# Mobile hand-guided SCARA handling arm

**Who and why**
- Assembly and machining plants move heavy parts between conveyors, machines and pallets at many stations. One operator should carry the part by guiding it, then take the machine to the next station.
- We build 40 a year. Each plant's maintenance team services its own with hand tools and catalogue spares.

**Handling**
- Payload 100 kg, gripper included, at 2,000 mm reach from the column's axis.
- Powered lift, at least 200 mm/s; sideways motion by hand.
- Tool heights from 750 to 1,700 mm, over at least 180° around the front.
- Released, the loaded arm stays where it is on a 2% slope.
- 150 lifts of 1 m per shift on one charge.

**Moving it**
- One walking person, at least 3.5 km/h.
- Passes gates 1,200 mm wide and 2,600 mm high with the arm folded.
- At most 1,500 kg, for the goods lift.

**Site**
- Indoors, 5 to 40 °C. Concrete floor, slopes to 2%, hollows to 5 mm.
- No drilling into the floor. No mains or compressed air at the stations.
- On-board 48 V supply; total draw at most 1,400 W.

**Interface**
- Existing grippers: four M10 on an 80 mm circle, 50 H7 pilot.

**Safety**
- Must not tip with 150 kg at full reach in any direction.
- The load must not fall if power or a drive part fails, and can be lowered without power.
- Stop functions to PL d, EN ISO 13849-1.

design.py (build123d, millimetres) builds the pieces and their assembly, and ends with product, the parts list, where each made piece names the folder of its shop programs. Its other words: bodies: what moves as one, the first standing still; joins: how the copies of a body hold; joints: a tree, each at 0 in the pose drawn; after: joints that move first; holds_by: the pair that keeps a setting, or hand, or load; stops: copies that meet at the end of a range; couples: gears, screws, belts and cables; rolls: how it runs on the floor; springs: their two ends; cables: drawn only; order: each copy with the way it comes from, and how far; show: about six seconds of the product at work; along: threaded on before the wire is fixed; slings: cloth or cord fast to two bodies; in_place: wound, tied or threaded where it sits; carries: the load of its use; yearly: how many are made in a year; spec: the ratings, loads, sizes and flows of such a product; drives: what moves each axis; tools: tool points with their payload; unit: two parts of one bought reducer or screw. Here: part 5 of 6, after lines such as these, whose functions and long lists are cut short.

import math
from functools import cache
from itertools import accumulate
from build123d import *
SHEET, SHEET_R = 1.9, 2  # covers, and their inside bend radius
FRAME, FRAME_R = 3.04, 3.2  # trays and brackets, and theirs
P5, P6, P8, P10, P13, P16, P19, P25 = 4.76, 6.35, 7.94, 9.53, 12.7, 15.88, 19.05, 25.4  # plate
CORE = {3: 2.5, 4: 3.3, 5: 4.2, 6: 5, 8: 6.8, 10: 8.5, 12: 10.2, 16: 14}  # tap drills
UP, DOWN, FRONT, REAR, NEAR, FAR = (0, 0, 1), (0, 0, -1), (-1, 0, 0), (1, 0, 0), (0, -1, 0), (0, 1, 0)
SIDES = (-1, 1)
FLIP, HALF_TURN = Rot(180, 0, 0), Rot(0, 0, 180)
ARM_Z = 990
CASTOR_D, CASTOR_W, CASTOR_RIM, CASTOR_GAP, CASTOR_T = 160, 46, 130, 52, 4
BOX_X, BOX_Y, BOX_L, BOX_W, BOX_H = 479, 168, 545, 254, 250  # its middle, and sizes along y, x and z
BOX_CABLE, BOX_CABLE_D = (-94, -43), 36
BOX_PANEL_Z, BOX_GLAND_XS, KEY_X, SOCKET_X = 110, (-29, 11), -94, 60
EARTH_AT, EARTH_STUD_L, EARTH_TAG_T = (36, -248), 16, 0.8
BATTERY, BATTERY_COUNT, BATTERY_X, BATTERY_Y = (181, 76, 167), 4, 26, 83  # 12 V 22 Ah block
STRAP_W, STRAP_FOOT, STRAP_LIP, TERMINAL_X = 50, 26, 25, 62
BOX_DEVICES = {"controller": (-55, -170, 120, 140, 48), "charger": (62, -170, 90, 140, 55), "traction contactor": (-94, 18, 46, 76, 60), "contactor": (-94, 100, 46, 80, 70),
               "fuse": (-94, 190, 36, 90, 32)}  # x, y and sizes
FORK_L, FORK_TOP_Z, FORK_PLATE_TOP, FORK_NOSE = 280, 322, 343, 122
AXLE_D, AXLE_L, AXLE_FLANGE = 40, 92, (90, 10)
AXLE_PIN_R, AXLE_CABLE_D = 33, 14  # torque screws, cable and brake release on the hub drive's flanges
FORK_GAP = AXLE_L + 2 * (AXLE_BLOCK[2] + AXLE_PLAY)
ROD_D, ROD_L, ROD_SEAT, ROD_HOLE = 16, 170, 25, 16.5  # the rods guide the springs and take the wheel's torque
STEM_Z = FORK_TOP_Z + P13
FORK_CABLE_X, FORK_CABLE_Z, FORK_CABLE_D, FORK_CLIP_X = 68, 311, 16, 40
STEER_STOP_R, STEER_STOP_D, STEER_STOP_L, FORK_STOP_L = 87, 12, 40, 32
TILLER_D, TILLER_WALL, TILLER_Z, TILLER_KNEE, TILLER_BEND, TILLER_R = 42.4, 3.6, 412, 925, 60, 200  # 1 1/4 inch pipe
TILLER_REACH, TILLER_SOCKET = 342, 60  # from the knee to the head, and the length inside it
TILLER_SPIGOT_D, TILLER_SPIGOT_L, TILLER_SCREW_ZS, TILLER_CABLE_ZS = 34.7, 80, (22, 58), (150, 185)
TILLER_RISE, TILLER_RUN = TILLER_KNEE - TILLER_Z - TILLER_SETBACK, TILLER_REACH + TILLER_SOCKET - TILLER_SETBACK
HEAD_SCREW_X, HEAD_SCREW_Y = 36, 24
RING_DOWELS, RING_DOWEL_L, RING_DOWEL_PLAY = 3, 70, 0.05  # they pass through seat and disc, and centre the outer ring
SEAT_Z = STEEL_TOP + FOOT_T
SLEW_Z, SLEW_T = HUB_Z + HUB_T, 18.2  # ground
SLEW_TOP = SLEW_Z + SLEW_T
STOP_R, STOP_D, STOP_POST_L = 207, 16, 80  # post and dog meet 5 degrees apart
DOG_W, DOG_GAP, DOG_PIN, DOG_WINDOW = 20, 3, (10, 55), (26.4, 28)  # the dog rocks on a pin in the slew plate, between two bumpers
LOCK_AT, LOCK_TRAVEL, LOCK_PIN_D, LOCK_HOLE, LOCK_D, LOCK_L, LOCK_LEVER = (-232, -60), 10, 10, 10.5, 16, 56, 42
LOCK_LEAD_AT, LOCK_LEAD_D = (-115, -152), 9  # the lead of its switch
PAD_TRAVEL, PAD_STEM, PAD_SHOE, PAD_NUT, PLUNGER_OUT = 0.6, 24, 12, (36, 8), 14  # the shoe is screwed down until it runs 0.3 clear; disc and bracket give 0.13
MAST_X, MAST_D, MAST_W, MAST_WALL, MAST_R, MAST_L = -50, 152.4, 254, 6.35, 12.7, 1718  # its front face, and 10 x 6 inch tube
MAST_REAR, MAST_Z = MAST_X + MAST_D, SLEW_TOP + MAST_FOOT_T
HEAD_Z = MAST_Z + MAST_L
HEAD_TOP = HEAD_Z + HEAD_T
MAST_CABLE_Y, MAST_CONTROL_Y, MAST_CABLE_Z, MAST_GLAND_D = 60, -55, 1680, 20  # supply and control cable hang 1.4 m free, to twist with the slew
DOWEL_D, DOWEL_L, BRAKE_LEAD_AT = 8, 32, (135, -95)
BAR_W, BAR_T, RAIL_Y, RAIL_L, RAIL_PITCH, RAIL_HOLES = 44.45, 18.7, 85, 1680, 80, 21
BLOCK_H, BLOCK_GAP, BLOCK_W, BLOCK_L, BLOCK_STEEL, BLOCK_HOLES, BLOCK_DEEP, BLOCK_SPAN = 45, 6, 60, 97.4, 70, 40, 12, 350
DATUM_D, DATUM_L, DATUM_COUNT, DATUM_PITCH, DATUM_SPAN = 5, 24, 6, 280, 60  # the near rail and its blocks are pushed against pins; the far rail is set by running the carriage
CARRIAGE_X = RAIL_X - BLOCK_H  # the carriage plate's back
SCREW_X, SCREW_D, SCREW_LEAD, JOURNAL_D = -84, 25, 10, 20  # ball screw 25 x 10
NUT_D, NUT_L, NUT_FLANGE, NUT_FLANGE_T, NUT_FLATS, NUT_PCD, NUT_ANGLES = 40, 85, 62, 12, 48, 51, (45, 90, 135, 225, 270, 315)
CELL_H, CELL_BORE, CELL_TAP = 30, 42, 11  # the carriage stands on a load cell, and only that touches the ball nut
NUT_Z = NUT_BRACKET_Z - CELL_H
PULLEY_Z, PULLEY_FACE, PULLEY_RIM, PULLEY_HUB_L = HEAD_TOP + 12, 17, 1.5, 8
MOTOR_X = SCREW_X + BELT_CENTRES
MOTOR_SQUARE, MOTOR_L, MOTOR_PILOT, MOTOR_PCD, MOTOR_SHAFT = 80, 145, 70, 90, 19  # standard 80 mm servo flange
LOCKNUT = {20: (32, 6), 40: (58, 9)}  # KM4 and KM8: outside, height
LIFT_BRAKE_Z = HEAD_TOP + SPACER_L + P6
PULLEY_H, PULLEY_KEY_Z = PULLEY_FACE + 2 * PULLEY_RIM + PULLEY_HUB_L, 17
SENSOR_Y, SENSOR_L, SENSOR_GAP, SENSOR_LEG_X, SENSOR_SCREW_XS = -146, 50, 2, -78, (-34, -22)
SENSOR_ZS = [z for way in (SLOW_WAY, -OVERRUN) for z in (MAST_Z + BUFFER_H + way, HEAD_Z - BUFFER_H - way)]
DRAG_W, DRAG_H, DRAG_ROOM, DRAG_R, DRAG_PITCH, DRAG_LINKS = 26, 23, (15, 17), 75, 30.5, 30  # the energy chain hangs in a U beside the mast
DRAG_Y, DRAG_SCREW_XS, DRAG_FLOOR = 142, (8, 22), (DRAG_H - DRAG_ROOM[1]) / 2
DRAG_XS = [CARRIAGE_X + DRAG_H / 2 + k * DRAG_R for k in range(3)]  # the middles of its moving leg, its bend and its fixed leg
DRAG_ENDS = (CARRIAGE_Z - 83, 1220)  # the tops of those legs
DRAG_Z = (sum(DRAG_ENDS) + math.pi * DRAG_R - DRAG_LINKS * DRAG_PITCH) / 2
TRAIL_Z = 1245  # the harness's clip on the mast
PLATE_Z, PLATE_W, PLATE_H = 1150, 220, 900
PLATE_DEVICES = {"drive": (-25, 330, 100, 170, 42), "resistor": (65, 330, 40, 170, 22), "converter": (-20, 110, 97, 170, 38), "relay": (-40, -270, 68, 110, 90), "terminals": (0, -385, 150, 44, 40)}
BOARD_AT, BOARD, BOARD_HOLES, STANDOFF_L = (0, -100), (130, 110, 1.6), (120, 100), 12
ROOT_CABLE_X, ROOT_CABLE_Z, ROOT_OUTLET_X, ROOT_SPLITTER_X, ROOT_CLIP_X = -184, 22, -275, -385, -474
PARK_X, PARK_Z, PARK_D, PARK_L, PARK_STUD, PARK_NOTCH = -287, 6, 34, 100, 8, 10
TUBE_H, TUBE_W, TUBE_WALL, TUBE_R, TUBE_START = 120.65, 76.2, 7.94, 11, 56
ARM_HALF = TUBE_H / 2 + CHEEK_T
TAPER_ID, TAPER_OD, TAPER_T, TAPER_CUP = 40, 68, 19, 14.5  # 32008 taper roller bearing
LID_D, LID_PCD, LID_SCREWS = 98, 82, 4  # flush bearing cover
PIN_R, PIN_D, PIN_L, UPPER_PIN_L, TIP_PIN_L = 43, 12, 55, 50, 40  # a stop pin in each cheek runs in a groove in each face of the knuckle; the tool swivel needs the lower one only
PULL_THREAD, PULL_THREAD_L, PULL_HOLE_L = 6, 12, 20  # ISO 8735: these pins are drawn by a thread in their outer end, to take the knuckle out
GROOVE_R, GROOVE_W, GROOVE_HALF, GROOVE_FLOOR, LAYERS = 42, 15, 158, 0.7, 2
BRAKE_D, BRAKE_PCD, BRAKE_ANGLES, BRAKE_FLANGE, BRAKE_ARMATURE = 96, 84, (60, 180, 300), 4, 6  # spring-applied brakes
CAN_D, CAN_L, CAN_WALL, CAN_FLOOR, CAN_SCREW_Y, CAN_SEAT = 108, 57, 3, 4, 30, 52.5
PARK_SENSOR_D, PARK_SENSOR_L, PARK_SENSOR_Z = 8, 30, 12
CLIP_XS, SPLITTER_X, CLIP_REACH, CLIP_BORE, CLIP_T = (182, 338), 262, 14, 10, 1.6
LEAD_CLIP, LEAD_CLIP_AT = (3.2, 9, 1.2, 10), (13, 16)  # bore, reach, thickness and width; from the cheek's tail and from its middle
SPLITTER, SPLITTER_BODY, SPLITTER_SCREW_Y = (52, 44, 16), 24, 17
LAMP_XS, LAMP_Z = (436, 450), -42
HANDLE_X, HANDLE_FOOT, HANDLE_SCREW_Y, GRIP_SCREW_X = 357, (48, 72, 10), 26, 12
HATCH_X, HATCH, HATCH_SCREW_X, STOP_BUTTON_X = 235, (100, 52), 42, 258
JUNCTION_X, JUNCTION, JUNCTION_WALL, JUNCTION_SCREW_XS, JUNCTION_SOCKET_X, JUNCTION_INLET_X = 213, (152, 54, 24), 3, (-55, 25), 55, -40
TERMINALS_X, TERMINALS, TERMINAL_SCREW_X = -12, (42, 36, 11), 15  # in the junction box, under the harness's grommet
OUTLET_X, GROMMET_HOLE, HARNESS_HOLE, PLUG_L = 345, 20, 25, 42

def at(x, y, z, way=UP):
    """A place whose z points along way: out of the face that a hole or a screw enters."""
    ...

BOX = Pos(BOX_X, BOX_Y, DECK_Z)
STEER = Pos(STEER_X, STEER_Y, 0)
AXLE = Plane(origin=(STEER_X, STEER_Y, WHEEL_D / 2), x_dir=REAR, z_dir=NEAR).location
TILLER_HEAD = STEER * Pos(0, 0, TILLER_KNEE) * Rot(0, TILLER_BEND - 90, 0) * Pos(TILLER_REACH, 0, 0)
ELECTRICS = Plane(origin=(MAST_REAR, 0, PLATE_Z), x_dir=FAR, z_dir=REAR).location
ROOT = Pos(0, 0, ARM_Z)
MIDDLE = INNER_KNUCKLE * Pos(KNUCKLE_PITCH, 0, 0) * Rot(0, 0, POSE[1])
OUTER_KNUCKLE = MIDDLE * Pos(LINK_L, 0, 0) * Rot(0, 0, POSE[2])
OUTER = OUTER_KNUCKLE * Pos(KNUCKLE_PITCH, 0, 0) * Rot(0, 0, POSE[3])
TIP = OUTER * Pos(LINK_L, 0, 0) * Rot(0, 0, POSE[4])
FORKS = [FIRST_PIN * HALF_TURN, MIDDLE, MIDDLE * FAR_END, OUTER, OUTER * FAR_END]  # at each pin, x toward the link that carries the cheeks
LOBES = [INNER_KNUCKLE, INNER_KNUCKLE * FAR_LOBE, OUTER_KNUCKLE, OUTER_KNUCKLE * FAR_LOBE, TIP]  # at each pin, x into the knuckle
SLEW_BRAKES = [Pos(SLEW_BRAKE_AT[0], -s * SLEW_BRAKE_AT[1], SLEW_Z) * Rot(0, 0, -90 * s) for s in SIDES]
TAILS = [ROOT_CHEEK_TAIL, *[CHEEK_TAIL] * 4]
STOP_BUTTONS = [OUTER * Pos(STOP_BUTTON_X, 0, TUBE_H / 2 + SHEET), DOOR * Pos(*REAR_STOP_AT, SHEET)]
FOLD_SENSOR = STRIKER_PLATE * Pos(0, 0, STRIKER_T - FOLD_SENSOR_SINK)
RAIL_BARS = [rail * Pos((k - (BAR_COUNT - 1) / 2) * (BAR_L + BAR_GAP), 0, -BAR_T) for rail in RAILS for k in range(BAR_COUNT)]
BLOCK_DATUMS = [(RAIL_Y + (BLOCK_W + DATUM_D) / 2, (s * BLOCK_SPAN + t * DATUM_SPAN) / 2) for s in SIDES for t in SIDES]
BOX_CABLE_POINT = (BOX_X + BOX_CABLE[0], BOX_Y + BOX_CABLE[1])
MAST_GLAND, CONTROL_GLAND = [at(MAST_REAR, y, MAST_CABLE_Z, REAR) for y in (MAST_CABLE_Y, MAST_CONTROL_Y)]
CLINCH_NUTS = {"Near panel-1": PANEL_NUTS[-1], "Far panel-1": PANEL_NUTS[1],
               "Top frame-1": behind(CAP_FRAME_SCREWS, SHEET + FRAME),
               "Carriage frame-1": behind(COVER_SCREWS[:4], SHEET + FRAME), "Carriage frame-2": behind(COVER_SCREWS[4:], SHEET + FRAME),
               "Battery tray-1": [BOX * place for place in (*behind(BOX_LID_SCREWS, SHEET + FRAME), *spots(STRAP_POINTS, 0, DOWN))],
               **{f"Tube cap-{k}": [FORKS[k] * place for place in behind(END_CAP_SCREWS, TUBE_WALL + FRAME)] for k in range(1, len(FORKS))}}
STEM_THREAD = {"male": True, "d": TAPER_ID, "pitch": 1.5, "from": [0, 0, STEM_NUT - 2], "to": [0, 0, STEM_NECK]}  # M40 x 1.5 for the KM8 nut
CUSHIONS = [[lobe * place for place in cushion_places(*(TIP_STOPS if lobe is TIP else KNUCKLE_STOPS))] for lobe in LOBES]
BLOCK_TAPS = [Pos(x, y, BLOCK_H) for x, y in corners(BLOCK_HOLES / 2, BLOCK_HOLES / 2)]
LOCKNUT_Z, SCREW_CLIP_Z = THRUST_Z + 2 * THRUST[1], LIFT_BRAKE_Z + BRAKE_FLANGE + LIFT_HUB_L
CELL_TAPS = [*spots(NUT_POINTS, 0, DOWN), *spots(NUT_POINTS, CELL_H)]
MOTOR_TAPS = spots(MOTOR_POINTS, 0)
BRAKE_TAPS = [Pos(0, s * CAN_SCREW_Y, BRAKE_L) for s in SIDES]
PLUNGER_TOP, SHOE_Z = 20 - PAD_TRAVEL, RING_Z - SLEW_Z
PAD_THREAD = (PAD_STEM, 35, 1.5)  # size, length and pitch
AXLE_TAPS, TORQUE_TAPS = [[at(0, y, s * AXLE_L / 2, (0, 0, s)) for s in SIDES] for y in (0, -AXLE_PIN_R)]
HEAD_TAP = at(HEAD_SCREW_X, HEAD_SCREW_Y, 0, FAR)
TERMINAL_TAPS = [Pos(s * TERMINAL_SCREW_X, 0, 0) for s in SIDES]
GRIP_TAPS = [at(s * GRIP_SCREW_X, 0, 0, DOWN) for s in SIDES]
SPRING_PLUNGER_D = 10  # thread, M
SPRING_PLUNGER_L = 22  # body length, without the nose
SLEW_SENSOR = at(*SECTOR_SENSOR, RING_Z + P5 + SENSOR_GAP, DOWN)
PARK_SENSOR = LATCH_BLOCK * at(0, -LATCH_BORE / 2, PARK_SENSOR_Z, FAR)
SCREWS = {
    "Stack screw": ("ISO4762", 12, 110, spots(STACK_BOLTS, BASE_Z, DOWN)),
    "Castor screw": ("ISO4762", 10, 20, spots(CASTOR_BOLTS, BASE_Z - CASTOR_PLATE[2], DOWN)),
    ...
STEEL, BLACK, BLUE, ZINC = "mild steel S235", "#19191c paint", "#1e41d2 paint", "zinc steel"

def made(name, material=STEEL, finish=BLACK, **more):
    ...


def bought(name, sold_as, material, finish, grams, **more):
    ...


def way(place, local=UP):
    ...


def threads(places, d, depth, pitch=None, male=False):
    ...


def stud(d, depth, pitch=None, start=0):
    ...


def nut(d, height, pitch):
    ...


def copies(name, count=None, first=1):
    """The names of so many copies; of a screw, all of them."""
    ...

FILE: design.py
def of_pivot(k, *names):
    """The copies of those pieces at pivot k, counted from 0."""
    per = {"Bearing cup": 2, "Bearing cone": 2, "Seal ring": 2, "Bearing cover screw": LID_SCREWS, "Brake screw": len(BRAKE_ANGLES), "Can screw": 2}
    return [copy for name in names for copy in copies(name, per.get(name, 1), k * per.get(name, 1) + 1)]


def cushions(k):
    return copies("Stop cushion", len(CUSHIONS[k]), k * len(CUSHIONS[0]) + 1)


def stop_pins(k):
    """Those of pivot k, the lower one first."""
    return ["Tip stop pin-1"] if LOBES[k] is TIP else of_pivot(k, "Pivot stop pin", "Upper stop pin")


def nuts_of(*sheets):
    """The clinch nuts in those copies."""
    owners = [sheet for sheet, places in CLINCH_NUTS.items() for place in places]
    return [f"Clinch nut-{k}" for k, owner in enumerate(owners, 1) if owner in sheets]


def fork_side(k):
    return [*of_pivot(k, "Bearing cup", "Preload shim", "Bearing cover", "Bearing cover screw", "Lip seal", "Brake body", "Brake armature", "Brake screw", "Brake can", "Can screw",
                      "Lead clip", "Lead clip screw"), *stop_pins(k)]


def lobe_side(k):
    return [*of_pivot(k, "Pivot shaft", "Knuckle key", "Brake key", "Bearing cone", "Seal ring", "Brake rotor", "Brake circlip"), *cushions(k)]


def link_ends(k):
    """The cheeks and caps of the link that starts at pivot k."""
    return [*copies("Upper cheek", 2, k), *copies("Lower cheek", 2, k), *copies("Tube cap", 2, k), *nuts_of(*copies("Tube cap", 2, k)), *copies("Tube cap screw", 4, 2 * k - 1),
            *fork_side(k), *fork_side(k + 1)]


def put(names, source=UP, travel=60):
    return {"put": [names] if isinstance(names, str) else names, "from": list(source), "travel": travel}


def put_along(names, *moves):
    return {"put": [names] if isinstance(names, str) else names, "path": [list(move) for move in moves]}


def group(name, first, *steps):
    return {"group": name, "steps": [{"put": [first] if isinstance(first, str) else first}, *steps]}


def by_way(placed, travel):
    """One step for each way that the copies go in."""
    steps = {}
    for copy, place in placed:
        steps.setdefault(tuple(round(v, 4) + 0 for v in way(place)), []).append(copy)
    return [put(batch, source, travel) for source, batch in steps.items()]


def screw_in(name, names=None):
    length, places = SCREWS[name][2:]
    return by_way([(copy, place) for copy, place in zip(copies(name), places) if names is None or copy in names], length + 15)


def clinched(sheet):
    """The group of a sheet and its nuts, named as the sheet in lower case."""
    return group(sheet.lower(), sheet, *by_way(zip(nuts_of(sheet), CLINCH_NUTS[sheet]), 6))


def lower_bearing(k):
    moves = (0, 0, 40), way(FORKS[k], (-130, 0, 0))
    return [put_along([f"Bearing cup-{2 * k + 1}", f"Bearing cone-{2 * k + 1}"], *moves), put_along(f"Seal ring-{2 * k + 1}", *moves)]


def link_steps(k):
    return [put(copies("Upper cheek", 2, k)), put(copies("Lower cheek", 2, k), DOWN), *[put(f"@tube cap-{n}", way(FORKS[n], FRONT), 140) for n in (k, k + 1)],
            *screw_in("Tube cap screw", copies("Tube cap screw", 4, 2 * k - 1)), *lower_bearing(k), *lower_bearing(k + 1)]


def cushioned(copy, *pivots):
    """The group of a knuckle and its stop cushions, named as the knuckle in lower case."""
    return group(copy.lower(), copy, *[put([cushion for k in pivots for cushion in cushions(k)[n:n + 2]], DOWN if n < 2 * LAYERS else UP, 40) for n in range(0, len(cushions(pivots[0])), 2)])


def close_pivot(k):
    return [group(f"shaft {k + 1}", of_pivot(k, "Pivot shaft"), *[put(of_pivot(k, key), way(LOBES[k], REAR), 20) for key in ("Knuckle key", "Brake key")]), put(f"@shaft {k + 1}", UP, 220),
            put(f"Seal ring-{2 * k + 2}"), put([f"Bearing cup-{2 * k + 2}", f"Bearing cone-{2 * k + 2}"]), *[put(pin) for pin in stop_pins(k)[1:]], put(of_pivot(k, "Preload shim")),
            put(of_pivot(k, "Bearing cover")), *screw_in("Bearing cover screw", of_pivot(k, "Bearing cover screw")), put([stop_pins(k)[0], *of_pivot(k, "Lip seal")], DOWN),
            put(of_pivot(k, "Brake body", "Brake armature", "Brake rotor"), DOWN), *screw_in("Brake screw", of_pivot(k, "Brake screw")), put(of_pivot(k, "Brake circlip"), DOWN, 40),
            put(of_pivot(k, "Brake can"), DOWN), *screw_in("Can screw", of_pivot(k, "Can screw"))]


def hardened_pin(name, d, length):
    return bought(name, f"hardened dowel pin {d} m6 x {length}, steel, ISO 8734", "hardened steel, 60 HRC", "ground steel", round(7.85e-3 * math.pi * d * d / 4 * length))


def pull_pin(name, d, length):
    grams = round(7.85e-3 * math.pi / 4 * (d * d * length - CORE[PULL_THREAD] ** 2 * PULL_HOLE_L))
    return bought(name, f"hardened dowel pin {d} m6 x {length} with internal thread M{PULL_THREAD}, steel, ISO 8735", "hardened steel, 60 HRC", "ground steel", grams,
                  threads=threads([FLIP], PULL_THREAD, PULL_THREAD_L))


def joined(how, first, others):
    return [[other, first, how] for other in others]


PIVOTS = ["inner pivot 1", "inner pivot 2", "outer pivot 1", "outer pivot 2", "tool swivel"]
CHAIN = ["carriage", "inner knuckle", "middle link", "outer knuckle", "outer link", "tip"]
LOBE_COPIES = ["Knuckle-1", "Knuckle-1", "Knuckle-2", "Knuckle-2", "Tip housing-1"]
BARS, RAIL_PINS, BLOCK_PINS = copies("Rail bar", len(RAIL_BARS)), copies("Datum pin", DATUM_COUNT), copies("Datum pin", len(BLOCK_DATUMS), DATUM_COUNT + 1)
BATTERY_PADS = ["Battery pad-1", *copies("Battery side pad", 2), *copies("Battery end pad", 2)]
PAD_BRAKE_PARTS = [f"Slew brake {part}" for part in ("body", "plunger", "locknut", "pad")]
LOWER_CHEEKS = ["Lower root cheek-1", *copies("Lower cheek", 4)]
UPPER_CHEEKS = ["Upper root cheek-1", *copies("Upper cheek", 4)]
CASTOR = f"castor {CASTOR_D} x {CASTOR_W}, polyurethane on cast iron, plate 135 x 110, 800 kg"
TAPER = "taper roller bearing 32008, 40 x 68 x 19"
RING = "bolted crossed roller bearing 160 x 295 x 35, counterbored from opposite sides, static 173 kN"
RAIL = f"profile rail and carriage 30, standard, {RAIL_L} long, 38.7 kN"
BALL_SCREW = "ball screw and nut 25 x 10 with safety nut and a 13 mm hexagon on its end, 29 kN"
THRUST_BEARING = "angular contact ball bearing 7204 B, 20 x 47 x 14"
LIFT_BRAKE_UNIT = "servo holding brake, spring-applied, 20 N m static, 24 V 20 W, bore 17, 96 x 44"
# 8 faces x 0.3 x 1,100 N x 30 mm. With 100 kg at full reach the first pivot (180 kg m) holds on a slope of 4.5%. Inching with the tiller hard over asks 47 N m of it,
# and 78 of the slew. These are holding brakes: a push of 62 N at full reach turns the first pivot through its brake, so the arm can always be pushed off a person.
BRAKE = "multi-disc holding brake, spring-applied, 80 N m static, 24 V 24 W, bore 25, 96 x 50, with two M5 release holes"
PAD_BRAKE = "spring-applied pad brake 900 N, 0.6 mm travel, adjustable shoe, 24 V 20 W"  # 2 x 900 N x 0.35 x 251 mm = 158 N m, which holds the loaded arm on 5%
MOTOR = "servo motor 48 V 750 W, 2.4 N m, 3000 rpm, with encoder"
HUB_DRIVE = "wheel hub motor 48 V 500 W with planetary gearbox 30:1, Hall sensors and parking brake with hand release, 305 x 80"
TILLER = "tiller head with throttle wings, horn, belly button and emergency stop with 2 NC, 48 V"
LOCK = "cam-action spring bolt M16x1.5, pin 10, travel 10, with lever, rest position and a 24 V switch that closes when the pin is home"
DETENT = "spring plunger M10 x 22, pin, socket, steel, 20 to 35 N"
STOP = "emergency stop button 16 mm, 24 mm head, twist release, 2 NC"


# ================================================================ cables
def on(body, frame, *points):
    return [(body, (frame * Pos(p)).position) for p in points]


def cable(d, *runs, finish="black rubber"):
    """A cable through the points of its runs, heading at each as its neighbours lie."""
    stations = [station for run in runs for station in run]
    legs = [(b[1] - a[1]).normalized() for a, b in zip(stations, stations[1:])]
    headings = [(a + b).normalized() for a, b in zip([legs[0], *legs], [*legs, legs[-1]])]
    return {"d": d, "finish": finish, "through": [[body, [round(v, 1) for v in p], [round(v, 3) for v in h]] for (body, p), h in zip(stations, headings)]}


def arch(a, b, rise):
    """Points up from one terminal, over a half circle and down to another."""
    a, b = Vector(a), Vector(b)
    r, top = math.hypot(b.X - a.X, b.Y - a.Y) / 2, max(a.Z, b.Z) + rise
    bow = [(a + (b - a) * (1 - math.cos(t)) / 2, top + r * math.sin(t)) for t in (k * math.pi / 4 for k in range(5))]
    return [tuple(a), *[(p.X, p.Y, z) for p, z in bow], tuple(b)]


def terminal(device, offset=0):
    x, y, w, l, h = {**BOX_DEVICES, **PLATE_DEVICES}[device]
    return x + offset, y + 6 - (l / 2 - 12 if l > w else l / 2), (FRAME if device in BOX_DEVICES else P5) + h / 2


def pole(k, side):
    return BATTERY_X + side * TERMINAL_X, BATTERY_Y + (k - (BATTERY_COUNT - 1) / 2) * BATTERY[1], FRAME + BATTERY[2] - 6


def in_box(d, *points, finish="black rubber"):
    return cable(d, on("base", BOX, *points), finish=finish)


def on_plate(d, *points, finish="black rubber"):
    return cable(d, on("column", ELECTRICS, *points), finish=finish)


def out_of_box(k, *points):
    """From the points in the battery box through its gland k."""
    x = BOX_GLAND_XS[k]
    return on("base", BOX, *points, (x, -223, 99), *[(x, y, BOX_PANEL_Z) for y in (-250, GLAND_IN, GLAND_OUT, GLAND_OUT - 15)])


def into_tiller(k, *points):
    """From a slack loop through the tiller's gland k, and on inside the tube."""
    z = TILLER_CABLE_ZS[k]
    return on("tiller", STEER * Pos(0, 0, TILLER_Z), (16, 115, z - 12), *[(0, TILLER_D / 2 + y, z) for y in (44, 25, -8)], *points)


def brake_lead(k, *run):
    """From the notch of a pivot's can, in a sag to the clip on its cheek, and on to its splitter."""
    z, x, y, clip = -ARM_HALF - 5.5, TAILS[k] - LEAD_CLIP_AT[0], LEAD_CLIP_AT[1], -ARM_HALF - LEAD_CLIP[2] - LEAD_CLIP[0] / 2
    return cable(3, on(CHAIN[k + k % 2], FORKS[k], (BRAKE_D / 2, 0, z), (CAN_D / 2 + 6, 0, z - 1), (x / 2 + 25, y / 2, z - 16), (x - 14, y, clip - 2), (x - 6, y, clip), (x + 6, y, clip),
                       (x + 16, y, clip - 0.5)), *run)


def through_chain(y, d, before=(), after=(), drop=0):
    """A cable that lies at y in the energy chain, from so far under its fixed end to so far under its moving one."""
    bend = [(DRAG_XS[1] + DRAG_R * math.cos(math.radians(a)), y, DRAG_Z - DRAG_R * math.sin(math.radians(a))) for a in range(0, 181, 30)]
    fixed, moving = [[(x, y, z) for z in (top - drop, top - 50, DRAG_Z + 40)] for x, top in zip(DRAG_XS[::-2], DRAG_ENDS[::-1])]
    return cable(d, *before, on("column", WORLD, *fixed, *bend[:4]), on("carriage", WORLD, *bend[4:], *moving[::-1]), *after)


def to_relay(z):
    """Up or down the mast's near side, into the side of the safety relay."""
    x, y, w, l, h = PLATE_DEVICES["relay"]
    return on("column", ELECTRICS, (-118, y + z, 34), (x - w / 2 - 18, y + z, 48), (x - w / 2, y + z, 50))


def slew_lead(s, *points):
    """From the board, down between the slew plate and the side panel, to the brake on side s."""
    return cable(4, on("column", ELECTRICS, (PLUG["J4"][0], PLUG["J4"][1] + 2 * s, BOARD_TOP + SLEW_PLUG_H), *points),
                 on("column", WORLD, *[(x, s * y, z) for x, y, z in ((175, 112, 540), (175, 130.5, 470), (175, 131, SLEW_TOP + 10), (175, 131.3, SLEW_TOP - 2), (172, 139, SLEW_Z + 7),
                                                                     (158, 153, SLEW_Z + 6), (135, 157, SLEW_Z + 6))]),
                 on("column", SLEW_BRAKES[s > 0], (62, 6 * s, 5.5), (BRAKE_D / 2, 0, 5.5)))


WORLD, UNDERSIDE = Pos(), -TUBE_H / 2

IN_CLIP, IN_SPLITTER, BOARD_TOP = UNDERSIDE - CLIP_T - CLIP_BORE / 2, UNDERSIDE - SPLITTER[2] / 2, STANDOFF_L + BOARD[2]
TRAIL_Y, SOCKET_AT, BOX_INLET = MAST_W / 2 + CLIP_T + CLIP_BORE / 2, JUNCTION_X + JUNCTION_SOCKET_X, JUNCTION_X + JUNCTION_INLET_X
CLAMPS_AT, CLAMPS_TOP = JUNCTION_X + TERMINALS_X, UNDERSIDE - JUNCTION[2] + JUNCTION_WALL + TERMINALS[2]
GLAND_IN, GLAND_OUT = 8 - BOX_L / 2, -25 - BOX_L / 2
SOCKETS = {"J1": (-45, -52), "J2": (-37.5, -148), "J3": (-57, -75), "J4": (-57, -95), "J5": (-57, -118), "J6": (-5, -148), "J7": (8, -52), "J8": (57, -101.5), "J10": (22, -148),
           "J11": (38, -148), "J12": (9.5, -148)}  # on the control board
PLUG = {name: (x, y, BOARD_TOP) for name, (x, y) in SOCKETS.items()}
SLEW_PLUG_H = 11  # where the slew brakes' leads enter their plug
HARNESS_D = CLIP_BORE  # the clips grip it, and the energy chain bends it at 7.5 diameters
CABLES = [
    *[in_box(8, *arch(pole(k, side), pole(k + 1, side), 8)) for k, side in enumerate((1, -1, 1))],
    in_box(8, *arch(pole(3, -1), (-94, 215, FRAME + 32), 14), finish="red rubber"),
    in_box(8, *arch(terminal("fuse"), (-94, 112, FRAME + 70), 8), finish="red rubber"),
    in_box(8, *arch(pole(0, -1), (-80, 92, FRAME + 70), 8)),
    in_box(8, *arch(terminal("contactor", 15), (-80, 24, FRAME + 60), 12), finish="red rubber"),
    in_box(8, terminal("traction contactor", 15), (-79, -4, 60), (-81, -40, 108), (-80, -90, 120), (-54, -182, 106), (-45, -220, 60), terminal("controller", 10), finish="red rubber"),  # below the strap's lip
    in_box(4, *arch(terminal("traction contactor", -18), terminal("controller", -48), 45)),
    in_box(8, *arch(terminal("contactor", 4), terminal("controller"), 45)),
    in_box(4, *arch(terminal("contactor", -20), terminal("controller", -39), 45)),
    in_box(6, *arch(terminal("charger", -25), (-104, 92, FRAME + 70), 0.5)),
    in_box(4, *arch(terminal("charger", -38), terminal("controller", 52), 40)),
    in_box(6, (SOCKET_X, 24 - BOX_L / 2, BOX_PANEL_Z), (SOCKET_X, -240, BOX_PANEL_Z), (SOCKET_X, -220, 102), (SOCKET_X, -212, 80), terminal("charger", -2)),
    in_box(2.4, (SOCKET_X + 3, 24 - BOX_L / 2, BOX_PANEL_Z - 5), (65, -240, 104), (70, -237, 88), (76, -244, 25), (66, EARTH_AT[1], 7), (EARTH_AT[0] + 16, EARTH_AT[1], FRAME + 2),
           (EARTH_AT[0] + 7.3, EARTH_AT[1], FRAME + 2), finish="green rubber"),
    in_box(4, (KEY_X, 45 - BOX_L / 2, BOX_PANEL_Z), (KEY_X, -212, BOX_PANEL_Z), (-106, -150, 118), (-114, 0, 125), (-114, 95, 120), (-112, 119, 100), (-110, 122, FRAME + 70)),
    cable(8, out_of_box(0, terminal("controller", 26), (BOX_GLAND_XS[0], -212, 72)), on("base", WORLD, (456, -185, 416), (500, -215, 407), (556, -208, 440), (570, -220, 500)),
          into_tiller(0, (0, -4, 143), (0, -10.8, 126), (0, -5, 103), (0, 0, TILLER_SPIGOT_L)),
          on("tiller", STEER, (0, 0, STEM_Z + 20), (0, 0, STEM_Z + 3), (7, 0, 321), (24, 0, 315.4), (FORK_CLIP_X + 4, 0, FORK_TOP_Z - CLIP_T - CLIP_BORE / 2), (61, 8, 314), (FORK_CABLE_X, 28, 312),
             (FORK_CABLE_X, FORK_GAP / 2, FORK_CABLE_Z), (FORK_CABLE_X, 82, FORK_CABLE_Z), (FORK_CABLE_X, 99, 304), (70, 106, 284), (72, 108, 215)),  # with slack for the wheel's drop
          on("axle", AXLE, (52, 16, -108), (38, 3, -98), (AXLE_PIN_R, 0, -82), (AXLE_PIN_R, 0, -FORK_GAP / 2), (AXLE_PIN_R, 0, 6 - AXLE_L / 2))),
    cable(6, out_of_box(1, terminal("controller", 40), (0, -212, 72)), on("base", WORLD, (498, -168, 423), (530, -186, 422), (568, -184, 460), (582, -200, 530)),
          into_tiller(1, (0, 2, 190), (0, -3, 205), (0, 0, 260),
                      *[(TILLER_R * (1 - math.cos(math.radians(a))), 0, TILLER_RISE + TILLER_R * math.sin(math.radians(a))) for a in range(0, TILLER_BEND + 1, 15)]),
          on("tiller", TILLER_HEAD, (0, 0, 9), (HEAD_SCREW_X, 0, 10), (TILLER_SOCKET, 0, 9))),
    cable(12.5, on("base", BOX, *arch(terminal("contactor", -8), (*BOX_CABLE, 0), 30)),
          on("base", WORLD, (*BOX_CABLE_POINT, 288), (372, 121, 256), (340, 110, 243), (190, 60, 236), (48, 14, 243), (14, 4, 257), (0, 0, 290), (0, 0, SEAT_Z)),
          on("column", WORLD, (10, 0, MAST_Z), (22, 20, 800), (30, 55, 1500), (32, MAST_CABLE_Y, MAST_CABLE_Z - 50), (45, MAST_CABLE_Y, MAST_CABLE_Z - 14)),
          on("column", MAST_GLAND, *[(0, 0, z) for z in (-22, -8, 27, 34)]),
          on("column", WORLD, (166, 64, MAST_CABLE_Z - 12), (180, 72, MAST_CABLE_Z - 45), (180, 90, 1400), (178, 90, 1000), (150, 75, 900), (130, 58, 830), (128, 56, 787))),
    cable(8, on("base", BOX, *arch(terminal("controller", -28), (BOX_CABLE[0], BOX_CABLE[1] - 10.5, 0), 35)),
          on("base", WORLD, (BOX_CABLE_POINT[0], BOX_CABLE_POINT[1] - 10.5, 288), (372, 108, 256), (342, 96, 241), (194, 46, 234), (50, 0, 241), (14, -9, 257), (0, -12, 290), (0, -12, SEAT_Z)),
          on("column", WORLD, (10, -14, MAST_Z), (22, -25, 800), (30, -50, 1500), (32, MAST_CONTROL_Y, MAST_CABLE_Z - 50), (45, MAST_CONTROL_Y, MAST_CABLE_Z - 14)),
          on("column", CONTROL_GLAND, *[(0, 0, z) for z in (-22, -8, 25, 34)]),
          on("column", WORLD, (166, -62, MAST_CABLE_Z - 12), (185, -78, MAST_CABLE_Z - 45), (196, -95, 1400), (196, -97, 980), (192, -96, 930), (184, -88, 906), (180, -74, 900))),
    on_plate(8, (45, -385, P5 + 40), (45, -378, 72), (45, -345, 92), (48, -100, 90), (55, 25, 95), (42, 64, 98), (10, 73, 98), finish="red rubber"),
    on_plate(8, (-10, 73, 98), (-38, 82, 98), (-50, 115, 98), (-45, 215, 90), (-45, 255, 65), terminal("drive", -20), finish="red rubber"),
    on_plate(8, (58, -385, P5 + 40), (58, -378, 72), (60, -345, 98), (70, -100, 104), (70, 180, 104), (30, 245, 84), (8, 262, 54), terminal("drive", 30)),
    on_plate(5, *arch(terminal("drive", -42), terminal("converter", -42), 22)[:2], (-80, 235, 66), (-82, 75, 66), (-62, 43, 46), terminal("converter", -42)),
    on_plate(5, *arch(terminal("drive", 40), terminal("resistor"), 12)),
    on_plate(5, *arch(terminal("converter", -20), PLUG["J1"], 12)),
    on_plate(8, PLUG["J2"], (-37.5, -148, 90), (-38, -160, 112), (-39, -192, 121), (-39, -224, 115), (-38, -236, P5 + 90)),
    on_plate(4, (-6, -250, 70), (10, -240, 70), (24, -200, 70), (68, -20, 62), (62, 180, 62), (5, 245, 62), terminal("drive", 20)),
    on_plate(4, PLUG["J10"], (22, -151, 34), (22, -185, 48), (20, -255, 50), (10, -272, 50), (-6, -276, 50)),
    cable(4, on("column", STOP_BUTTONS[1], (0, 0, -32), (-3, -2, -44), (-22, -12, -54)),
          on("column", ELECTRICS, (0, 300, 88), (-66, 215, 110), (-72, 60, 112), (-72, -150, 112), (-54, -220, 114), (-50, -235, 102), (-50, -236, P5 + 90))),
    on_plate(6, PLUG["J7"], (8, -50, 36), (14, -28, 58), (30, 60, 58), (25, 190, 56), (-22, 245, 54), terminal("drive")),
    *[on_plate(d, (s * 15, 403, 22), (s * 15, 480, 26), (s * 15, 800, MOTOR_X - MAST_REAR), (s * 15, HEAD_TOP - MOTOR_L + 8 - PLATE_Z, MOTOR_X - MAST_REAR)) for s, d in ((-1, 9), (1, 6))],
    cable(5, on("column", ELECTRICS, PLUG["J3"], (-60, -73, 30), (-82, -50, 40), (-97, 50, 33), (-95, 600, 33)),
          on("column", WORLD, (*BRAKE_LEAD_AT, HEAD_Z - 20), (*BRAKE_LEAD_AT, HEAD_TOP + 10), (*BRAKE_LEAD_AT, HEAD_TOP + 30), (122, -94, HEAD_TOP + 54), (85, -88, HEAD_TOP + 64), (0, -60, LIFT_BRAKE_Z + 30), (SCREW_X + 48, 0, LIFT_BRAKE_Z + 30))),
    slew_lead(-1, (-60, -99, 34), (-80, -125, 55), (-82, -450, 70)),
    slew_lead(1, (-62, -95, 34), (-86, -122, 55), (-88, -420, 76), (-60, -480, 76), (70, -540, 72)),
    *[cable(4, on("column", WORLD, (CARRIAGE_X + SENSOR_GAP + SENSOR_L, SENSOR_Y, z), (-48, SENSOR_Y, z + 3), *way), to_relay(at_z))  # the final limits
      for z, at_z, way in zip(SENSOR_ZS[2:], (-20, 35), ([(-28, -148, 490), (10, -150, 497), (48, -150, 522), (90, -144, 700), (112, -138, 835)],
                                                         [(10, -150, 2128), (52, -150, 2060), (90, -144, 1100), (112, -138, 945)]))],
    cable(3, on("column", WORLD, (LOCK_AT[0] + 5, LOCK_AT[1] - 6.2, 421), (-219, -76, 419), (-208, -96, 407), (-185, -122, 403), (-135, -147, 400), (-119, -151.5, 402), (*LOCK_LEAD_AT, SLEW_Z + 3),
                (*LOCK_LEAD_AT, SLEW_TOP + 8), (-104, -155, 448), (-60, -157, 452), (40, -155, 452), (85, -149, 470), (105, -143, 560), (114, -138, 815)), to_relay(-35)),
    cable(4, on("column", SLEW_SENSOR, (0, 0, -SENSOR_L), (0, 0, -SENSOR_L - 10)),
          on("column", WORLD, (-62, -151, 448), (-30, -150, 451), (40, -149, 452), (80, -143, 472), (100, -138, 560), (122, -130, 930)),
          on("column", ELECTRICS, (-100, -190, 42), (-10, -172, 44), (PLUG["J12"][0], -152, 32), PLUG["J12"])),
    *[cable(4, on("column", ELECTRICS, PLUG[name], (PLUG[name][0] - 4, PLUG[name][1] - 3, 32), (-100, -175, 36)),
            on("column", WORLD, (122, -132, 975 + s * 25), (80, -142, 975 + s * 120), (45, -146, z - s * 70), (15, SENSOR_Y, z - s * 8), (-30, SENSOR_Y, z), (CARRIAGE_X + SENSOR_GAP + SENSOR_L, SENSOR_Y, z)))
      for name, s, z in zip(("J5", "J6"), SIDES, SENSOR_ZS)],  # the lower sensor on three pins, the upper on four

    through_chain(DRAG_Y, DRAG_H, drop=DRAG_PITCH),
    through_chain(DRAG_Y + 5, 4, [on("column", ELECTRICS, PLUG["J11"], (40, -146, 34), (70, -125, 48), (128, -10, 26)), on("column", WORLD, (108, 147, 1240), (99, 147, 1274), (78, 147, 1286), (54, 147, 1266))],
                  [on("carriage", WORLD, (-96, 147, 962), (-94, 145, 985), (-98, 128, 1002), (-105, 100, 998), (-105, 66, 988), (-93, 46, NUT_Z + CELL_H / 2), (SCREW_X, NUT_FLANGE / 2 - 1.5, NUT_Z + CELL_H / 2))]),
    through_chain(DRAG_Y - 2.3, HARNESS_D, [on("column", ELECTRICS, PLUG["J8"], (60, -98, 35), (85, -75, 58), (125, 0, 35)),
                                            on("column", WORLD, (118, 135, 1240), (108, 134, 1283), (82, TRAIL_Y, 1298), (56, TRAIL_Y, 1283), (DRAG_XS[2], TRAIL_Y, TRAIL_Z + 8), (DRAG_XS[2], TRAIL_Y, TRAIL_Z - 6))],
                  [on("carriage", WORLD, (-107.1, 144, 970), (-107.1, 144, 1005), (-114, 145, 1032), (-138, 147, 1044), (-160, 146, 1038), (-180, 130, 1021),
                      (ROOT_CABLE_X - 0.7, 103, ARM_Z + ROOT_CABLE_Z), (ROOT_CABLE_X + 0.7, 80, ARM_Z + ROOT_CABLE_Z), (-195, 45, 1000), (-235, 10, 975), (-266, 0, 947), (ROOT_OUTLET_X - 1, 0, 930),
                      (-290, 0, 912), (-320, 0, 910)),
                   on("carriage", ROOT, (ROOT_SPLITTER_X + 34, 0, IN_SPLITTER - 1), (ROOT_SPLITTER_X + SPLITTER[0] / 2, 0, IN_SPLITTER))]),
    cable(HARNESS_D, on("carriage", ROOT, (ROOT_SPLITTER_X - SPLITTER[0] / 2, 0, IN_SPLITTER), (ROOT_CLIP_X + 12, 0, IN_CLIP), (ROOT_CLIP_X - 8, 0, IN_CLIP), (-520, 0, -101), (-579, 5, -187)),
          on("inner knuckle", WORLD, (-640, 22, 742), (-703, 40, 724), (-765, 55, 745)),
          on("middle link", MIDDLE, (60, 0, -185), (CLIP_XS[0] - 50, 0, -107), (CLIP_XS[0] - 8, 0, IN_CLIP), (CLIP_XS[0] + 12, 0, IN_CLIP), (SPLITTER_X - SPLITTER[0] / 2, 0, IN_SPLITTER))),
    cable(HARNESS_D, on("middle link", MIDDLE, (SPLITTER_X + SPLITTER[0] / 2, 0, IN_SPLITTER), (CLIP_XS[1] - 12, 0, IN_CLIP), (CLIP_XS[1] + 8, 0, IN_CLIP), (CLIP_XS[1] + 50, 0, -107), (445, 0, -175)),
          on("outer knuckle", OUTER_KNUCKLE, (5, 0, -242), (80, 0, -262), (155, 0, -238)),
          on("outer link", OUTER, (100, 0, -165), (150, 0, -118), (195, 16, -104), (265, 24, -119), (318, 8, -100), (OUTLET_X - 2, 0, UNDERSIDE - 6), (OUTLET_X, 0, -45), (332, 0, -20),
             (305, 0, -10), (CLAMPS_AT + 37, 0, -10), (CLAMPS_AT + 12, 0, -20), (CLAMPS_AT, 0, -45), (CLAMPS_AT, 0, CLAMPS_TOP))),
    cable(11, on("outer link", OUTER, (HANDLE_X + 22, 8, 112), (396, 24, 118), (402, 48, 92), (402, 50, 20), (402, 48, -85), (385, 42, -180), (335, 26, -217), (287, 8, -190), (SOCKET_AT, 0, -145),
                 (SOCKET_AT, 0, UNDERSIDE - JUNCTION[2] - PLUG_L))),  # the grip's 6.5 mm cable in its guard sleeve, which ends on the plug's boot
    cable(4, on("outer link", OUTER, (SOCKET_AT, 0, UNDERSIDE - JUNCTION[2] + 9), (SOCKET_AT - 3, 3, -68), (SOCKET_AT - 15, 12, -67), (SOCKET_AT - 32, 14, -72), (CLAMPS_AT + TERMINALS[0] / 2, 13, -75))),
    brake_lead(0, on("carriage", ROOT, (-485, -18, -80), (ROOT_SPLITTER_X - 55, -10, -71), (ROOT_SPLITTER_X - SPLITTER[0] / 2, -8, -71))),
    brake_lead(1, on("middle link", MIDDLE, (185, 24, -80), (SPLITTER_X - 55, 10, -71), (SPLITTER_X - SPLITTER[0] / 2, 8, -71))),
    brake_lead(2, on("middle link", MIDDLE, (340, -24, -80), (SPLITTER_X + 55, -10, -71), (SPLITTER_X + SPLITTER[0] / 2, -8, -71))),
    cable(3, on("middle link", PARK_SENSOR, (0, 0, -PARK_SENSOR_L), (0, 0, -PARK_SENSOR_L - 10)),
          on("middle link", MIDDLE, (395, 48, -66), (365, 34, -72), (SPLITTER_X + 55, 12, -71), (SPLITTER_X + SPLITTER[0] / 2, 8, -71))),
    cable(3, on("outer link", FOLD_SENSOR, (0, 0, -PARK_SENSOR_L), (0, 0, -PARK_SENSOR_L - 10)),
          on("outer link", OUTER, (396, -12, -4), (330, -14, -20), (CLAMPS_AT + 35, -12, -24), (CLAMPS_AT + 6, -8, -32), (CLAMPS_AT - 4, -5, -53), (CLAMPS_AT - 4, -5, CLAMPS_TOP))),
    brake_lead(3, on("outer link", OUTER, (BOX_INLET - 20, 10, -96), (BOX_INLET - 6, 2, -97), (BOX_INLET, 0, -88), (BOX_INLET, 0, -80), (BOX_INLET + 3, 0, -75), (CLAMPS_AT - TERMINALS[0] / 2, 0, -74))),
    brake_lead(4, on("outer link", OUTER, (362, -9, -82), (OUTLET_X + 5, -3, -66), (OUTLET_X + 4, -4, -45), (325, -12, -32), (CLAMPS_AT + 35, -10, -32), (CLAMPS_AT + 12, -7, -37), (CLAMPS_AT + 4, -5, -53),
                     (CLAMPS_AT + 4, -5, CLAMPS_TOP))),
    cable(4, on("outer link", OUTER, (STOP_BUTTON_X, 0, TUBE_H / 2 + SHEET - 32), (STOP_BUTTON_X - 2, 0, 18), (STOP_BUTTON_X - 16, 0, 6), (CLAMPS_AT + 12, 0, 0), (CLAMPS_AT - 5, 0, -20), (CLAMPS_AT - 7, 0, -45),
                (CLAMPS_AT - 7, 0, CLAMPS_TOP))),
    *[cable(3, on("outer link", OUTER, (x, s * (TUBE_W / 2 - 16), LAMP_Z), (x - 3, s * 14, LAMP_Z), (x - 20, s * 12, LAMP_Z + 4), (325, s * 14, -38), (CLAMPS_AT + 30, s * 12, -38), (CLAMPS_AT + 8, s * 8, -42),
                  (CLAMPS_AT, s * 7, -55), (CLAMPS_AT, s * 7, CLAMPS_TOP))) for s in SIDES for x in LAMP_XS],
]

product = {
    "name": "Mobile SCARA handling arm, 100 kg",
    "yearly": 40,
    "pieces": {
        **{k: v for name in ("Chassis plate", "Ballast plate", "Deck plate", "Battery tray", "Battery lid", "Battery strap", "Bracket post", "Drive bracket", "Fork top", "Near fork plate",
                             "Far fork plate", "Tiller tube", "Foot plate", "Ring seat", "Slew plate", "Lock bracket", "Brake bracket", "Mast foot", "Mast tube", "Rail bar", "Cover lug",
                             "Head plate", "Bottom frame", "Top frame", "Carriage frame", "Near panel", "Far panel", "Rear cover", "Carriage plate", "Root flange", "Root side", "Root top",
                             "Root bottom", "Root nose", "Upper root cheek", "Lower root cheek", "Upper cheek", "Lower cheek", "Middle tube", "Outer tube", "Tube cap", "Bearing cover",
                             "Magnet post", "Hatch plate", "Handle foot", "Root end") for k, v in made(name).items()},
        **{k: v for name in ("Top cap", "Carriage cover", "Near shroud", "Far shroud") for k, v in made(name, finish=BLUE).items()},
        **{k: v for name in ("Steering housing", "Slew disc", "Slew hub", "Screw support", "Thrust housing", "Nut bracket", "Motor plate", "Brake plate", "Sensor bracket", "Electrical plate",
                             "Striker plate", "Axle block", "Sector cam", "Bumper block", "Chain guide") for k, v in made(name, finish=ZINC).items()},
        **made("Base shell", "ABS", "#19191c plastic"),
        **made("Steering stem", "alloy steel 42CrMo4", "bright steel", threads=[STEM_THREAD]),
        **made("Pivot shaft", "alloy steel 42CrMo4", "ground steel"),
        **made("Parking pin", "alloy steel 42CrMo4", ZINC, threads=stud(PARK_STUD, 10)),
        **made("Fold post", "alloy steel 42CrMo4", threads=stud(PARK_STUD, 10)),
        **made("Stop dog", "alloy steel 42CrMo4", ZINC),
        **made("Stop cushion", "rubber", "black rubber"),  # polyurethane, 95 Shore A
        **made("Axle bush", "alloy steel 42CrMo4", "bright steel"),
        **made("Wheel spring", "spring steel", "blackened steel"),
        **made("Preload shim", finish="ground steel"),
        **made("Levelling strip", finish="ground steel"),
        **made("Knuckle", "aluminium 6061-T6", "aluminium"),
        **made("Tip housing", "aluminium 6061-T6", "aluminium"),
        **made("Brake can", "PETG", "#19191c plastic"),
        **made("Junction box", "PETG", "#19191c plastic"),
        **made("Latch block", "aluminium 6061-T6", "#19191c paint"),
        **made("Control board", "FR4", "green"),

        **{name: {"bought": f"{standard} M{d}x{length}", "finish": ZINC} for name, (standard, d, length, places) in SCREWS.items()},
        "Set screw": {"bought": "ISO4026 M5x5"},
        "Foot washer": {"bought": "ISO7089 M16"},
        "Bracket washer": {"bought": "ISO7089 M12"},
        "Motor plate washer": {"bought": "ISO7089 M8"},
        "Brake plate washer": {"bought": "ISO7089 M8"},
        "Thrust housing washer": {"bought": "ISO7089 M6"},
        "Dowel": {"bought": f"ISO2338 {DOWEL_D}x{DOWEL_L}"},
        "Ring dowel": {"bought": f"ISO2338 {DOWEL_D}x{RING_DOWEL_L}"},
        "Datum pin": {"bought": f"ISO2338 {DATUM_D}x{DATUM_L}"},
        **bought("Spring rod", f"hardened ground shaft {ROD_D} h6 x {ROD_L}", "hardened steel, 60 HRC", "ground steel", 268),
        **pull_pin("Pivot stop pin", PIN_D, PIN_L),
        **pull_pin("Upper stop pin", PIN_D, UPPER_PIN_L),
        **pull_pin("Tip stop pin", PIN_D, TIP_PIN_L),
        **hardened_pin("Steering stop pin", STEER_STOP_D, STEER_STOP_L),
        **hardened_pin("Fork stop pin", STEER_STOP_D, FORK_STOP_L),
        **hardened_pin("Stop post", STOP_D, STOP_POST_L),
        **hardened_pin("Dog pin", *DOG_PIN),
        "Earth stud": {"bought": f"STUD M5x{EARTH_STUD_L}"},
        "Earth nut": {"bought": "ISO7040 M5"},
        "Travel lock nut": {"bought": f"ISO4035 M{LOCK_D}x1.5"},
        "Clinch nut": {"bought": "CLINCH M5"},
        "Standoff": {"bought": f"STANDOFF M3x{STANDOFF_L}"},
        "Sensor nut": {"bought": "ISO4035 M12x1"},
        "Parking sensor nut": {"bought": f"ISO4035 M{PARK_SENSOR_D}x1"},
        "Cable gland": {"bought": "GLAND M16", "finish": "black plastic"},
        "Floating bearing outer": {"bought": "BEARING 6004"},
        "Floating bearing inner": {"bought": "BEARING 6004"},
        **bought("Axle washer", "heavy washer DIN 7349 M16, 17 x 40 x 6", "steel", ZINC, 48),
        **bought("Tray spacer", "heavy washer DIN 7349 M8, 8.4 x 21 x 4", "steel", ZINC, 9),
        **bought("Supply gland", "cable gland M20 x 1.5, cable 7 to 13 mm, nylon, IP68", "PA6", "black plastic", 13, threads=stud(MAST_GLAND_D, 8, 1.5)),
        **bought("Earth tag", "crimp ring terminal M5, bare, 1.5-2.5 mm2", "copper", "tin", 0.8),
        **bought("Brake spacer", "steel spacer sleeve 8.4 x 16 x 35", "steel", ZINC, 40),
        **bought("Gland nut", "gland lock nut M16x1.5", "brass", "nickel", 7, threads=nut(16, 4, 1.5)),
        **bought("Panel nut", "panel nut M22x1.5", "brass", "nickel", 8, threads=nut(22, 4, 1.5)),
        **bought("Socket nut", "panel nut M16x1.5, 19 across flats", "brass", "nickel", 3, threads=nut(16, 3, 1.5)),
        **bought("Steering locknut", "self-locking shaft nut KM8, M40x1.5", "steel", ZINC, 88, threads=nut(TAPER_ID, LOCKNUT[TAPER_ID][1], 1.5)),
        **bought("Screw locknut", "self-locking shaft nut KM4, M20x1", "steel", ZINC, 20, threads=nut(JOURNAL_D, LOCKNUT[JOURNAL_D][1], 1)),
        **bought("Knuckle key", "feather key DIN 6885 A, 14x9x50", "steel C45", "bright steel", 46),
        **bought("Brake key", "feather key DIN 6885 A, 8x7x25", "steel C45", "bright steel", 10),
        **bought("Hub key", "feather key DIN 6885 A, 5x5x16", "steel C45", "bright steel", 3),
        **bought("Motor key", "feather key DIN 6885 A, 6x6x20", "steel C45", "bright steel", 5),
        **bought("Brake circlip", "circlip DIN 471 for a 25 shaft", "spring steel", "blackened steel", 1.9, flexible=True),
        **bought("Lift brake circlip", "circlip DIN 471 for a 17 shaft", "spring steel", "blackened steel", 1, flexible=True),
        **bought("Floating bearing circlip", "circlip DIN 471 for a 20 shaft", "spring steel", "blackened steel", 1.3, flexible=True),
        **bought("Thrust housing circlip", "circlip DIN 472 for a 47 bore", "spring steel", "blackened steel", 6.5, flexible=True),

        **bought("Bearing cup", TAPER, "bearing steel 100Cr6", "ground steel", 89),
        **bought("Bearing cone", TAPER, "bearing steel 100Cr6", "ground steel", 181),
        **bought("Seal ring", "steel sealing ring for 32008, 40 x 67", "steel", ZINC, 11),
        **bought("Lip seal", "rotary shaft seal DIN 3760 A, 40 x 62 x 7, NBR", "rubber NBR", "black rubber", 22),
        **bought("Slewing ring outer", RING, "bearing steel", "ground steel", 6546),
        **bought("Slewing ring inner", RING, "bearing steel", "ground steel", 4854),
        **bought("Rail", RAIL, "bearing steel", "ground steel", 7510),
        **bought("Rail block", RAIL, "bearing steel", "ground steel", 880, threads=threads(BLOCK_TAPS, 8, BLOCK_DEEP)),
        **bought("Ball screw", BALL_SCREW, "bearing steel", "bright steel", 6400, threads=stud(JOURNAL_D, PULLEY_Z - LOCKNUT_Z + 1, 1, PULLEY_Z)),
        **bought("Ball nut", BALL_SCREW, "bearing steel", "grey steel", 572),
        **bought("Safety nut", BALL_SCREW, "phosphor bronze", "bronze", 170),
        **bought("Load cell", "through-hole flange load cell 10 kN for a 25 mm ball nut, 62 x 42 x 30, 0.1%, with amplifier 24 V, 0 to 10 V", "stainless steel", "bright steel", 250,
                 threads=threads(CELL_TAPS, 6, CELL_TAP)),
        **bought("Thrust bearing outer", THRUST_BEARING, "bearing steel", "ground steel", 65),
        **bought("Thrust bearing inner", THRUST_BEARING, "bearing steel", "ground steel", 45),
        **bought("Screw pulley", "timing pulley HTD 5M, 48 teeth, 15 mm belt, bore 17, keyway", "aluminium 6061", "aluminium", 240, threads=threads([at(20, 0, PULLEY_H - PULLEY_HUB_L / 2, REAR)], 5, 9.2)),
        **bought("Motor pulley", "timing pulley HTD 5M, 24 teeth, 15 mm belt, bore 19, keyway", "steel", "blackened steel", 150, threads=threads([at(18, 0, PULLEY_H - PULLEY_HUB_L / 2, REAR)], 5, 5.7)),
        **bought("Belt", "timing belt round-tooth 5 mm, 15 wide, endless, 650 long, 130 teeth", "rubber", "black rubber", 33, flexible=True),
        **bought("Lift motor stator", MOTOR, "aluminium", "black paint", 2540, threads=threads(MOTOR_TAPS, 6, 12)),
        **bought("Lift motor rotor", MOTOR, "steel", "bright steel", 360),
        **bought("Brake body", BRAKE, STEEL, ZINC, 1330, threads=threads(BRAKE_TAPS, 4, 11)),
        **bought("Brake armature", BRAKE, STEEL, "grey steel", 260),
        **bought("Brake rotor", BRAKE, "steel hub and discs with linings", "black", 430),
        **bought("Lift brake body", LIFT_BRAKE_UNIT, STEEL, ZINC, 1450),
        **bought("Lift brake armature", LIFT_BRAKE_UNIT, STEEL, "grey steel", 290),
        **bought("Lift brake rotor", LIFT_BRAKE_UNIT, "steel hub, aluminium disc with linings", "black", 130),
        **bought("Slew brake body", PAD_BRAKE, STEEL, ZINC, 2100, threads=threads(BRAKE_TAPS, 4, 11)),
        **bought("Slew brake plunger", PAD_BRAKE, STEEL, "bright steel", 520, threads=nut(PAD_STEM, PLUNGER_OUT + PLUNGER_TOP, PAD_THREAD[2])),
        **bought("Slew brake locknut", PAD_BRAKE, STEEL, ZINC, 42, threads=nut(PAD_STEM, PAD_NUT[1], PAD_THREAD[2])),
        **bought("Slew brake pad", PAD_BRAKE, "steel with a friction lining", "bright steel", 340, threads=stud(*PAD_THREAD, PAD_SHOE + PAD_THREAD[1])),
        **bought("Travel lock body", LOCK, "steel", "blackened steel", 45, threads=stud(LOCK_D, LOCK_L, 1.5, LOCK_L)),
        **bought("Travel lock pin", LOCK, "hardened steel", "blackened steel", 62),
        **bought("Lift buffer", "rubber buffer 30 x 30 with M8 stud", "rubber", "black rubber", 38, threads=stud(8, 16)),
        **bought("Bumper", "polyurethane buffer 40 x 40, 80 Shore A, with M8 stud", "TPU", "black rubber", 75, threads=stud(8, 16)),
        **bought("Energy chain end", "end link with tie comb, of an energy chain 15 x 17 inside, R75, 30 links of 30.5", "PA6", "black plastic", 10),
        **bought("Cap plug", "hole plug 25 mm, flat head 30, panel 0.8 to 3.2", "PA6", "black plastic", 2),
        **bought("Battery pad", "self-adhesive EPDM foam strip 50 x 10, 290 long", "foam", "black rubber", 20),
        **bought("Battery side pad", "self-adhesive EPDM foam strip 15 x 3, 290 long", "foam", "black rubber", 2),
        **bought("Battery end pad", "self-adhesive EPDM foam strip 15 x 6, 50 long", "foam", "black rubber", 0.6),
        **bought("Lower bellows", "pleated bellows, 372 x 193, 1360 long, PU-coated polyester", "fabric", "#141416 fabric", 900),
        **bought("Upper bellows", "pleated bellows, 372 x 193, 1330 long, PU-coated polyester", "fabric", "#141416 fabric", 900),

        **bought("Fixed castor bracket", f"fixed {CASTOR}", "steel", ZINC, 1500),
        **bought("Fixed castor wheel", f"fixed {CASTOR}", "cast iron", "#8d8f99 paint", 2100),
        **bought("Fixed castor tyre", f"fixed {CASTOR}", "polyurethane", "#b9a23c plastic", 330),
        **bought("Swivel castor plate", f"swivel {CASTOR}", "steel", ZINC, 1000),
        **bought("Swivel castor fork", f"swivel {CASTOR}", "steel", ZINC, 1100),
        **bought("Swivel castor wheel", f"swivel {CASTOR}", "cast iron", "#8d8f99 paint", 2100),
        **bought("Swivel castor tyre", f"swivel {CASTOR}", "polyurethane", "#b9a23c plastic", 330),
        **bought("Hub drive stator", HUB_DRIVE, "steel", "black paint", 1600, threads=threads(AXLE_TAPS, 16, 28) + threads(TORQUE_TAPS, 8, AXLE_FLANGE[1])),
        **bought("Hub drive wheel", HUB_DRIVE, "steel with a solid rubber tyre", "black rubber", 15390),
        **bought("Tiller head", TILLER, "PA6-GF30", "#232326 plastic", 1300, threads=threads([HEAD_TAP * Pos(0, 0, -HEAD_SCREW_Y - TILLER_D / 2)], 8, 10)),
        **bought("Throttle wing", TILLER, "PA6-GF30", "#d9641e plastic", 40),
        **bought("Belly button", TILLER, "PA6-GF30", "#b8401c plastic", 80),
        **bought("Horn button", TILLER, "PA6-GF30", "#d9821e plastic", 20),
        **bought("Tiller stop button", TILLER, "PA6", "red plastic", 15),

        **bought("Battery", "sealed lead battery 12 V 22 Ah, 181 x 76 x 167", "ABS", "dark grey plastic", 6300),
        **bought("Traction controller", "brushless traction controller 48 V 40 A with brake output, supply current limit, enable and speed-limit inputs and loop-through terminals", "aluminium", "aluminium", 900),
        **bought("Charger", "battery charger 230 V to 48 V 4 A with mains fuse, output fuse and drive inhibit", "aluminium", "black paint", 850),
        **bought("Main contactor", "DC contactor 48 V 80 A, 2 poles, with fused coil", "PA6", "black plastic", 380),
        **bought("Traction contactor", "DC contactor 48 V 80 A with mirror contact, coil 24 V 4 W", "PA6", "black plastic", 300),
        **bought("Main fuse", "fuse holder with slow 40 A fuse, 80 V", "PA6", "black plastic", 90),
        **bought("Key switch", "panel key switch 22 mm, 2 positions, 1 NO, 48 V", "zinc", "chrome", 70, threads=stud(22, 14, 1.5)),
        **bought("Charging socket", "sealed panel inlet 22 mm, 2 poles and earth, 230 V 10 A", "PA6", "black plastic", 25, threads=stud(22, 14, 1.5)),
        **bought("Main switch", "battery isolator switch 22 mm, 48 V 63 A", "PA6", "black plastic", 110, threads=stud(22, 14, 1.5)),
        **bought("Servo drive", "servo drive 48 V 20 A, 60 A peak, with safe torque off, current limit, current and position monitors, ready output and brake contact", "aluminium", "black paint", 800),
        **bought("Braking resistor", "braking resistor 3 ohm 200 W", "aluminium", "aluminium", 350),
        **bought("Converter", "DC converter 48 V to 24 V 240 W with input fuse and current limit", "aluminium", "aluminium", 650),
        **bought("Safety relay", "configurable safety relay 24 V, PL d, two channels, 20 inputs with test pulses, 4 outputs 2 A and 2 contact pairs 8 A", "PA6", "yellow plastic", 420),
        **bought("Terminal block", "terminal strip 6 mm2 41 A, 12 ways", "PA6", "grey plastic", 220),
        **bought("Limit sensor", "inductive sensor M12x1, 24 V, 4 mm range", "brass", "nickel", 25, threads=stud(12, SENSOR_L, 1)),
        **bought("Slew sensor", "inductive sensor M12x1, 24 V, 4 mm range", "brass", "nickel", 25, threads=stud(12, SENSOR_L, 1)),

        **bought("Final limit sensor", "inductive safety sensor M12x1, 24 V, 4 mm range, two outputs that open on metal", "brass", "nickel", 25, threads=stud(12, SENSOR_L, 1)),
        **bought("Fold sensor", "magnetic sensor M8x1, 24 V", "brass", "nickel", 10, threads=stud(PARK_SENSOR_D, PARK_SENSOR_L, 1)),
        **bought("Parking sensor", "inductive sensor M8x1, 24 V, 4 mm range", "brass", "nickel", 10, threads=stud(PARK_SENSOR_D, PARK_SENSOR_L, 1)),
        **bought("Sensing grip", "force-sensing control grip 24 V with rocker and two-channel trigger, 1 NO and 1 NC", "PA6-GF30", "#1c1c1f plastic", 380, threads=threads(GRIP_TAPS, 5, 13)),
        **bought("Stop button body", STOP, "PA6", "black plastic", 10, threads=stud(16, 10, 1)),
        **bought("Stop button head", STOP, "PA6", "red plastic", 5),
        **bought("Stop button nut", STOP, "PA6", "grey plastic", 1.5, threads=nut(16, 4, 1)),
        **bought("Lamp", "LED indicator M8, 24 V 20 mA", "brass", "chrome", 5, threads=stud(8, 12)),
        **bought("Handle socket", "circular connector M12 A, 8 pins, panel socket, 30 V 2 A", "brass", "nickel", 12, threads=stud(16, 9, 1.5) + threads([Pos(0, 0, 4)], 12, 9, 1)),
        **bought("Handle plug", "circular connector M12 A, 8 pins, keyed plug, 30 V 2 A, moulded on a 6.5 mm cable", "PA6", "black plastic", 14, threads=stud(12, 7, 1, 4)),
        **bought("Splitter", "gel-filled branch box for a through cable to 10 mm and four branch leads, 24 V 10 A", "PA6", "black plastic", 35),
        **bought("Junction terminals", "spring-clamp terminal block 1.5 mm2 10 A, 16 ways", "PA6", "grey plastic", 22, threads=threads(TERMINAL_TAPS, 4, 7)),
        **bought("Lead clip", "P-clip 3.2 mm, band 10 wide, M4", "PA6", "black plastic", 0.5),
        **bought("Cable clip", "P-clip 10 mm, band 12 wide, M5", "PA6", "black plastic", 2),
        **bought("Grommet", "rubber grommet for a 20 mm hole, 20 x 14, 8 mm panel", "rubber", "black rubber", 3, flexible=True),
        **bought("Harness grommet", "rubber grommet for a 25 mm hole, 25 x 19, 8 mm panel", "rubber", "black rubber", 4, flexible=True),
        **bought("Fork grommet", "rubber grommet for a 16 mm hole, 16 x 10, 8 mm panel", "rubber", "black rubber", 2, flexible=True),
        **bought("Tray grommet", "rubber grommet for a 36 mm hole, 36 x 30, 3 mm panel", "rubber", "black rubber", 4, flexible=True),
        **bought("Parking magnet", "rubber-faced ferrite pot magnet 54 x 16, 55 N, counterbored for M8", "steel", ZINC, 250),  # it lets go at 63 N on the handle, before the latch does
        **bought("Latch plunger body", DETENT, "mild steel", ZINC, 8.41, threads=stud(SPRING_PLUNGER_D, SPRING_PLUNGER_L)),
        **bought("Latch plunger pin", DETENT, "hardened steel", "hardened steel", 0.786),
    },
    "bodies": {
        "base": ["Chassis plate-1"],
        "near wheel": ["Fixed castor wheel-1", "Fixed castor tyre-1"],
        "far wheel": ["Fixed castor wheel-2", "Fixed castor tyre-2"],
        "castor fork": ["Swivel castor fork-1"],
        "castor wheel": ["Swivel castor wheel-1", "Swivel castor tyre-1"],
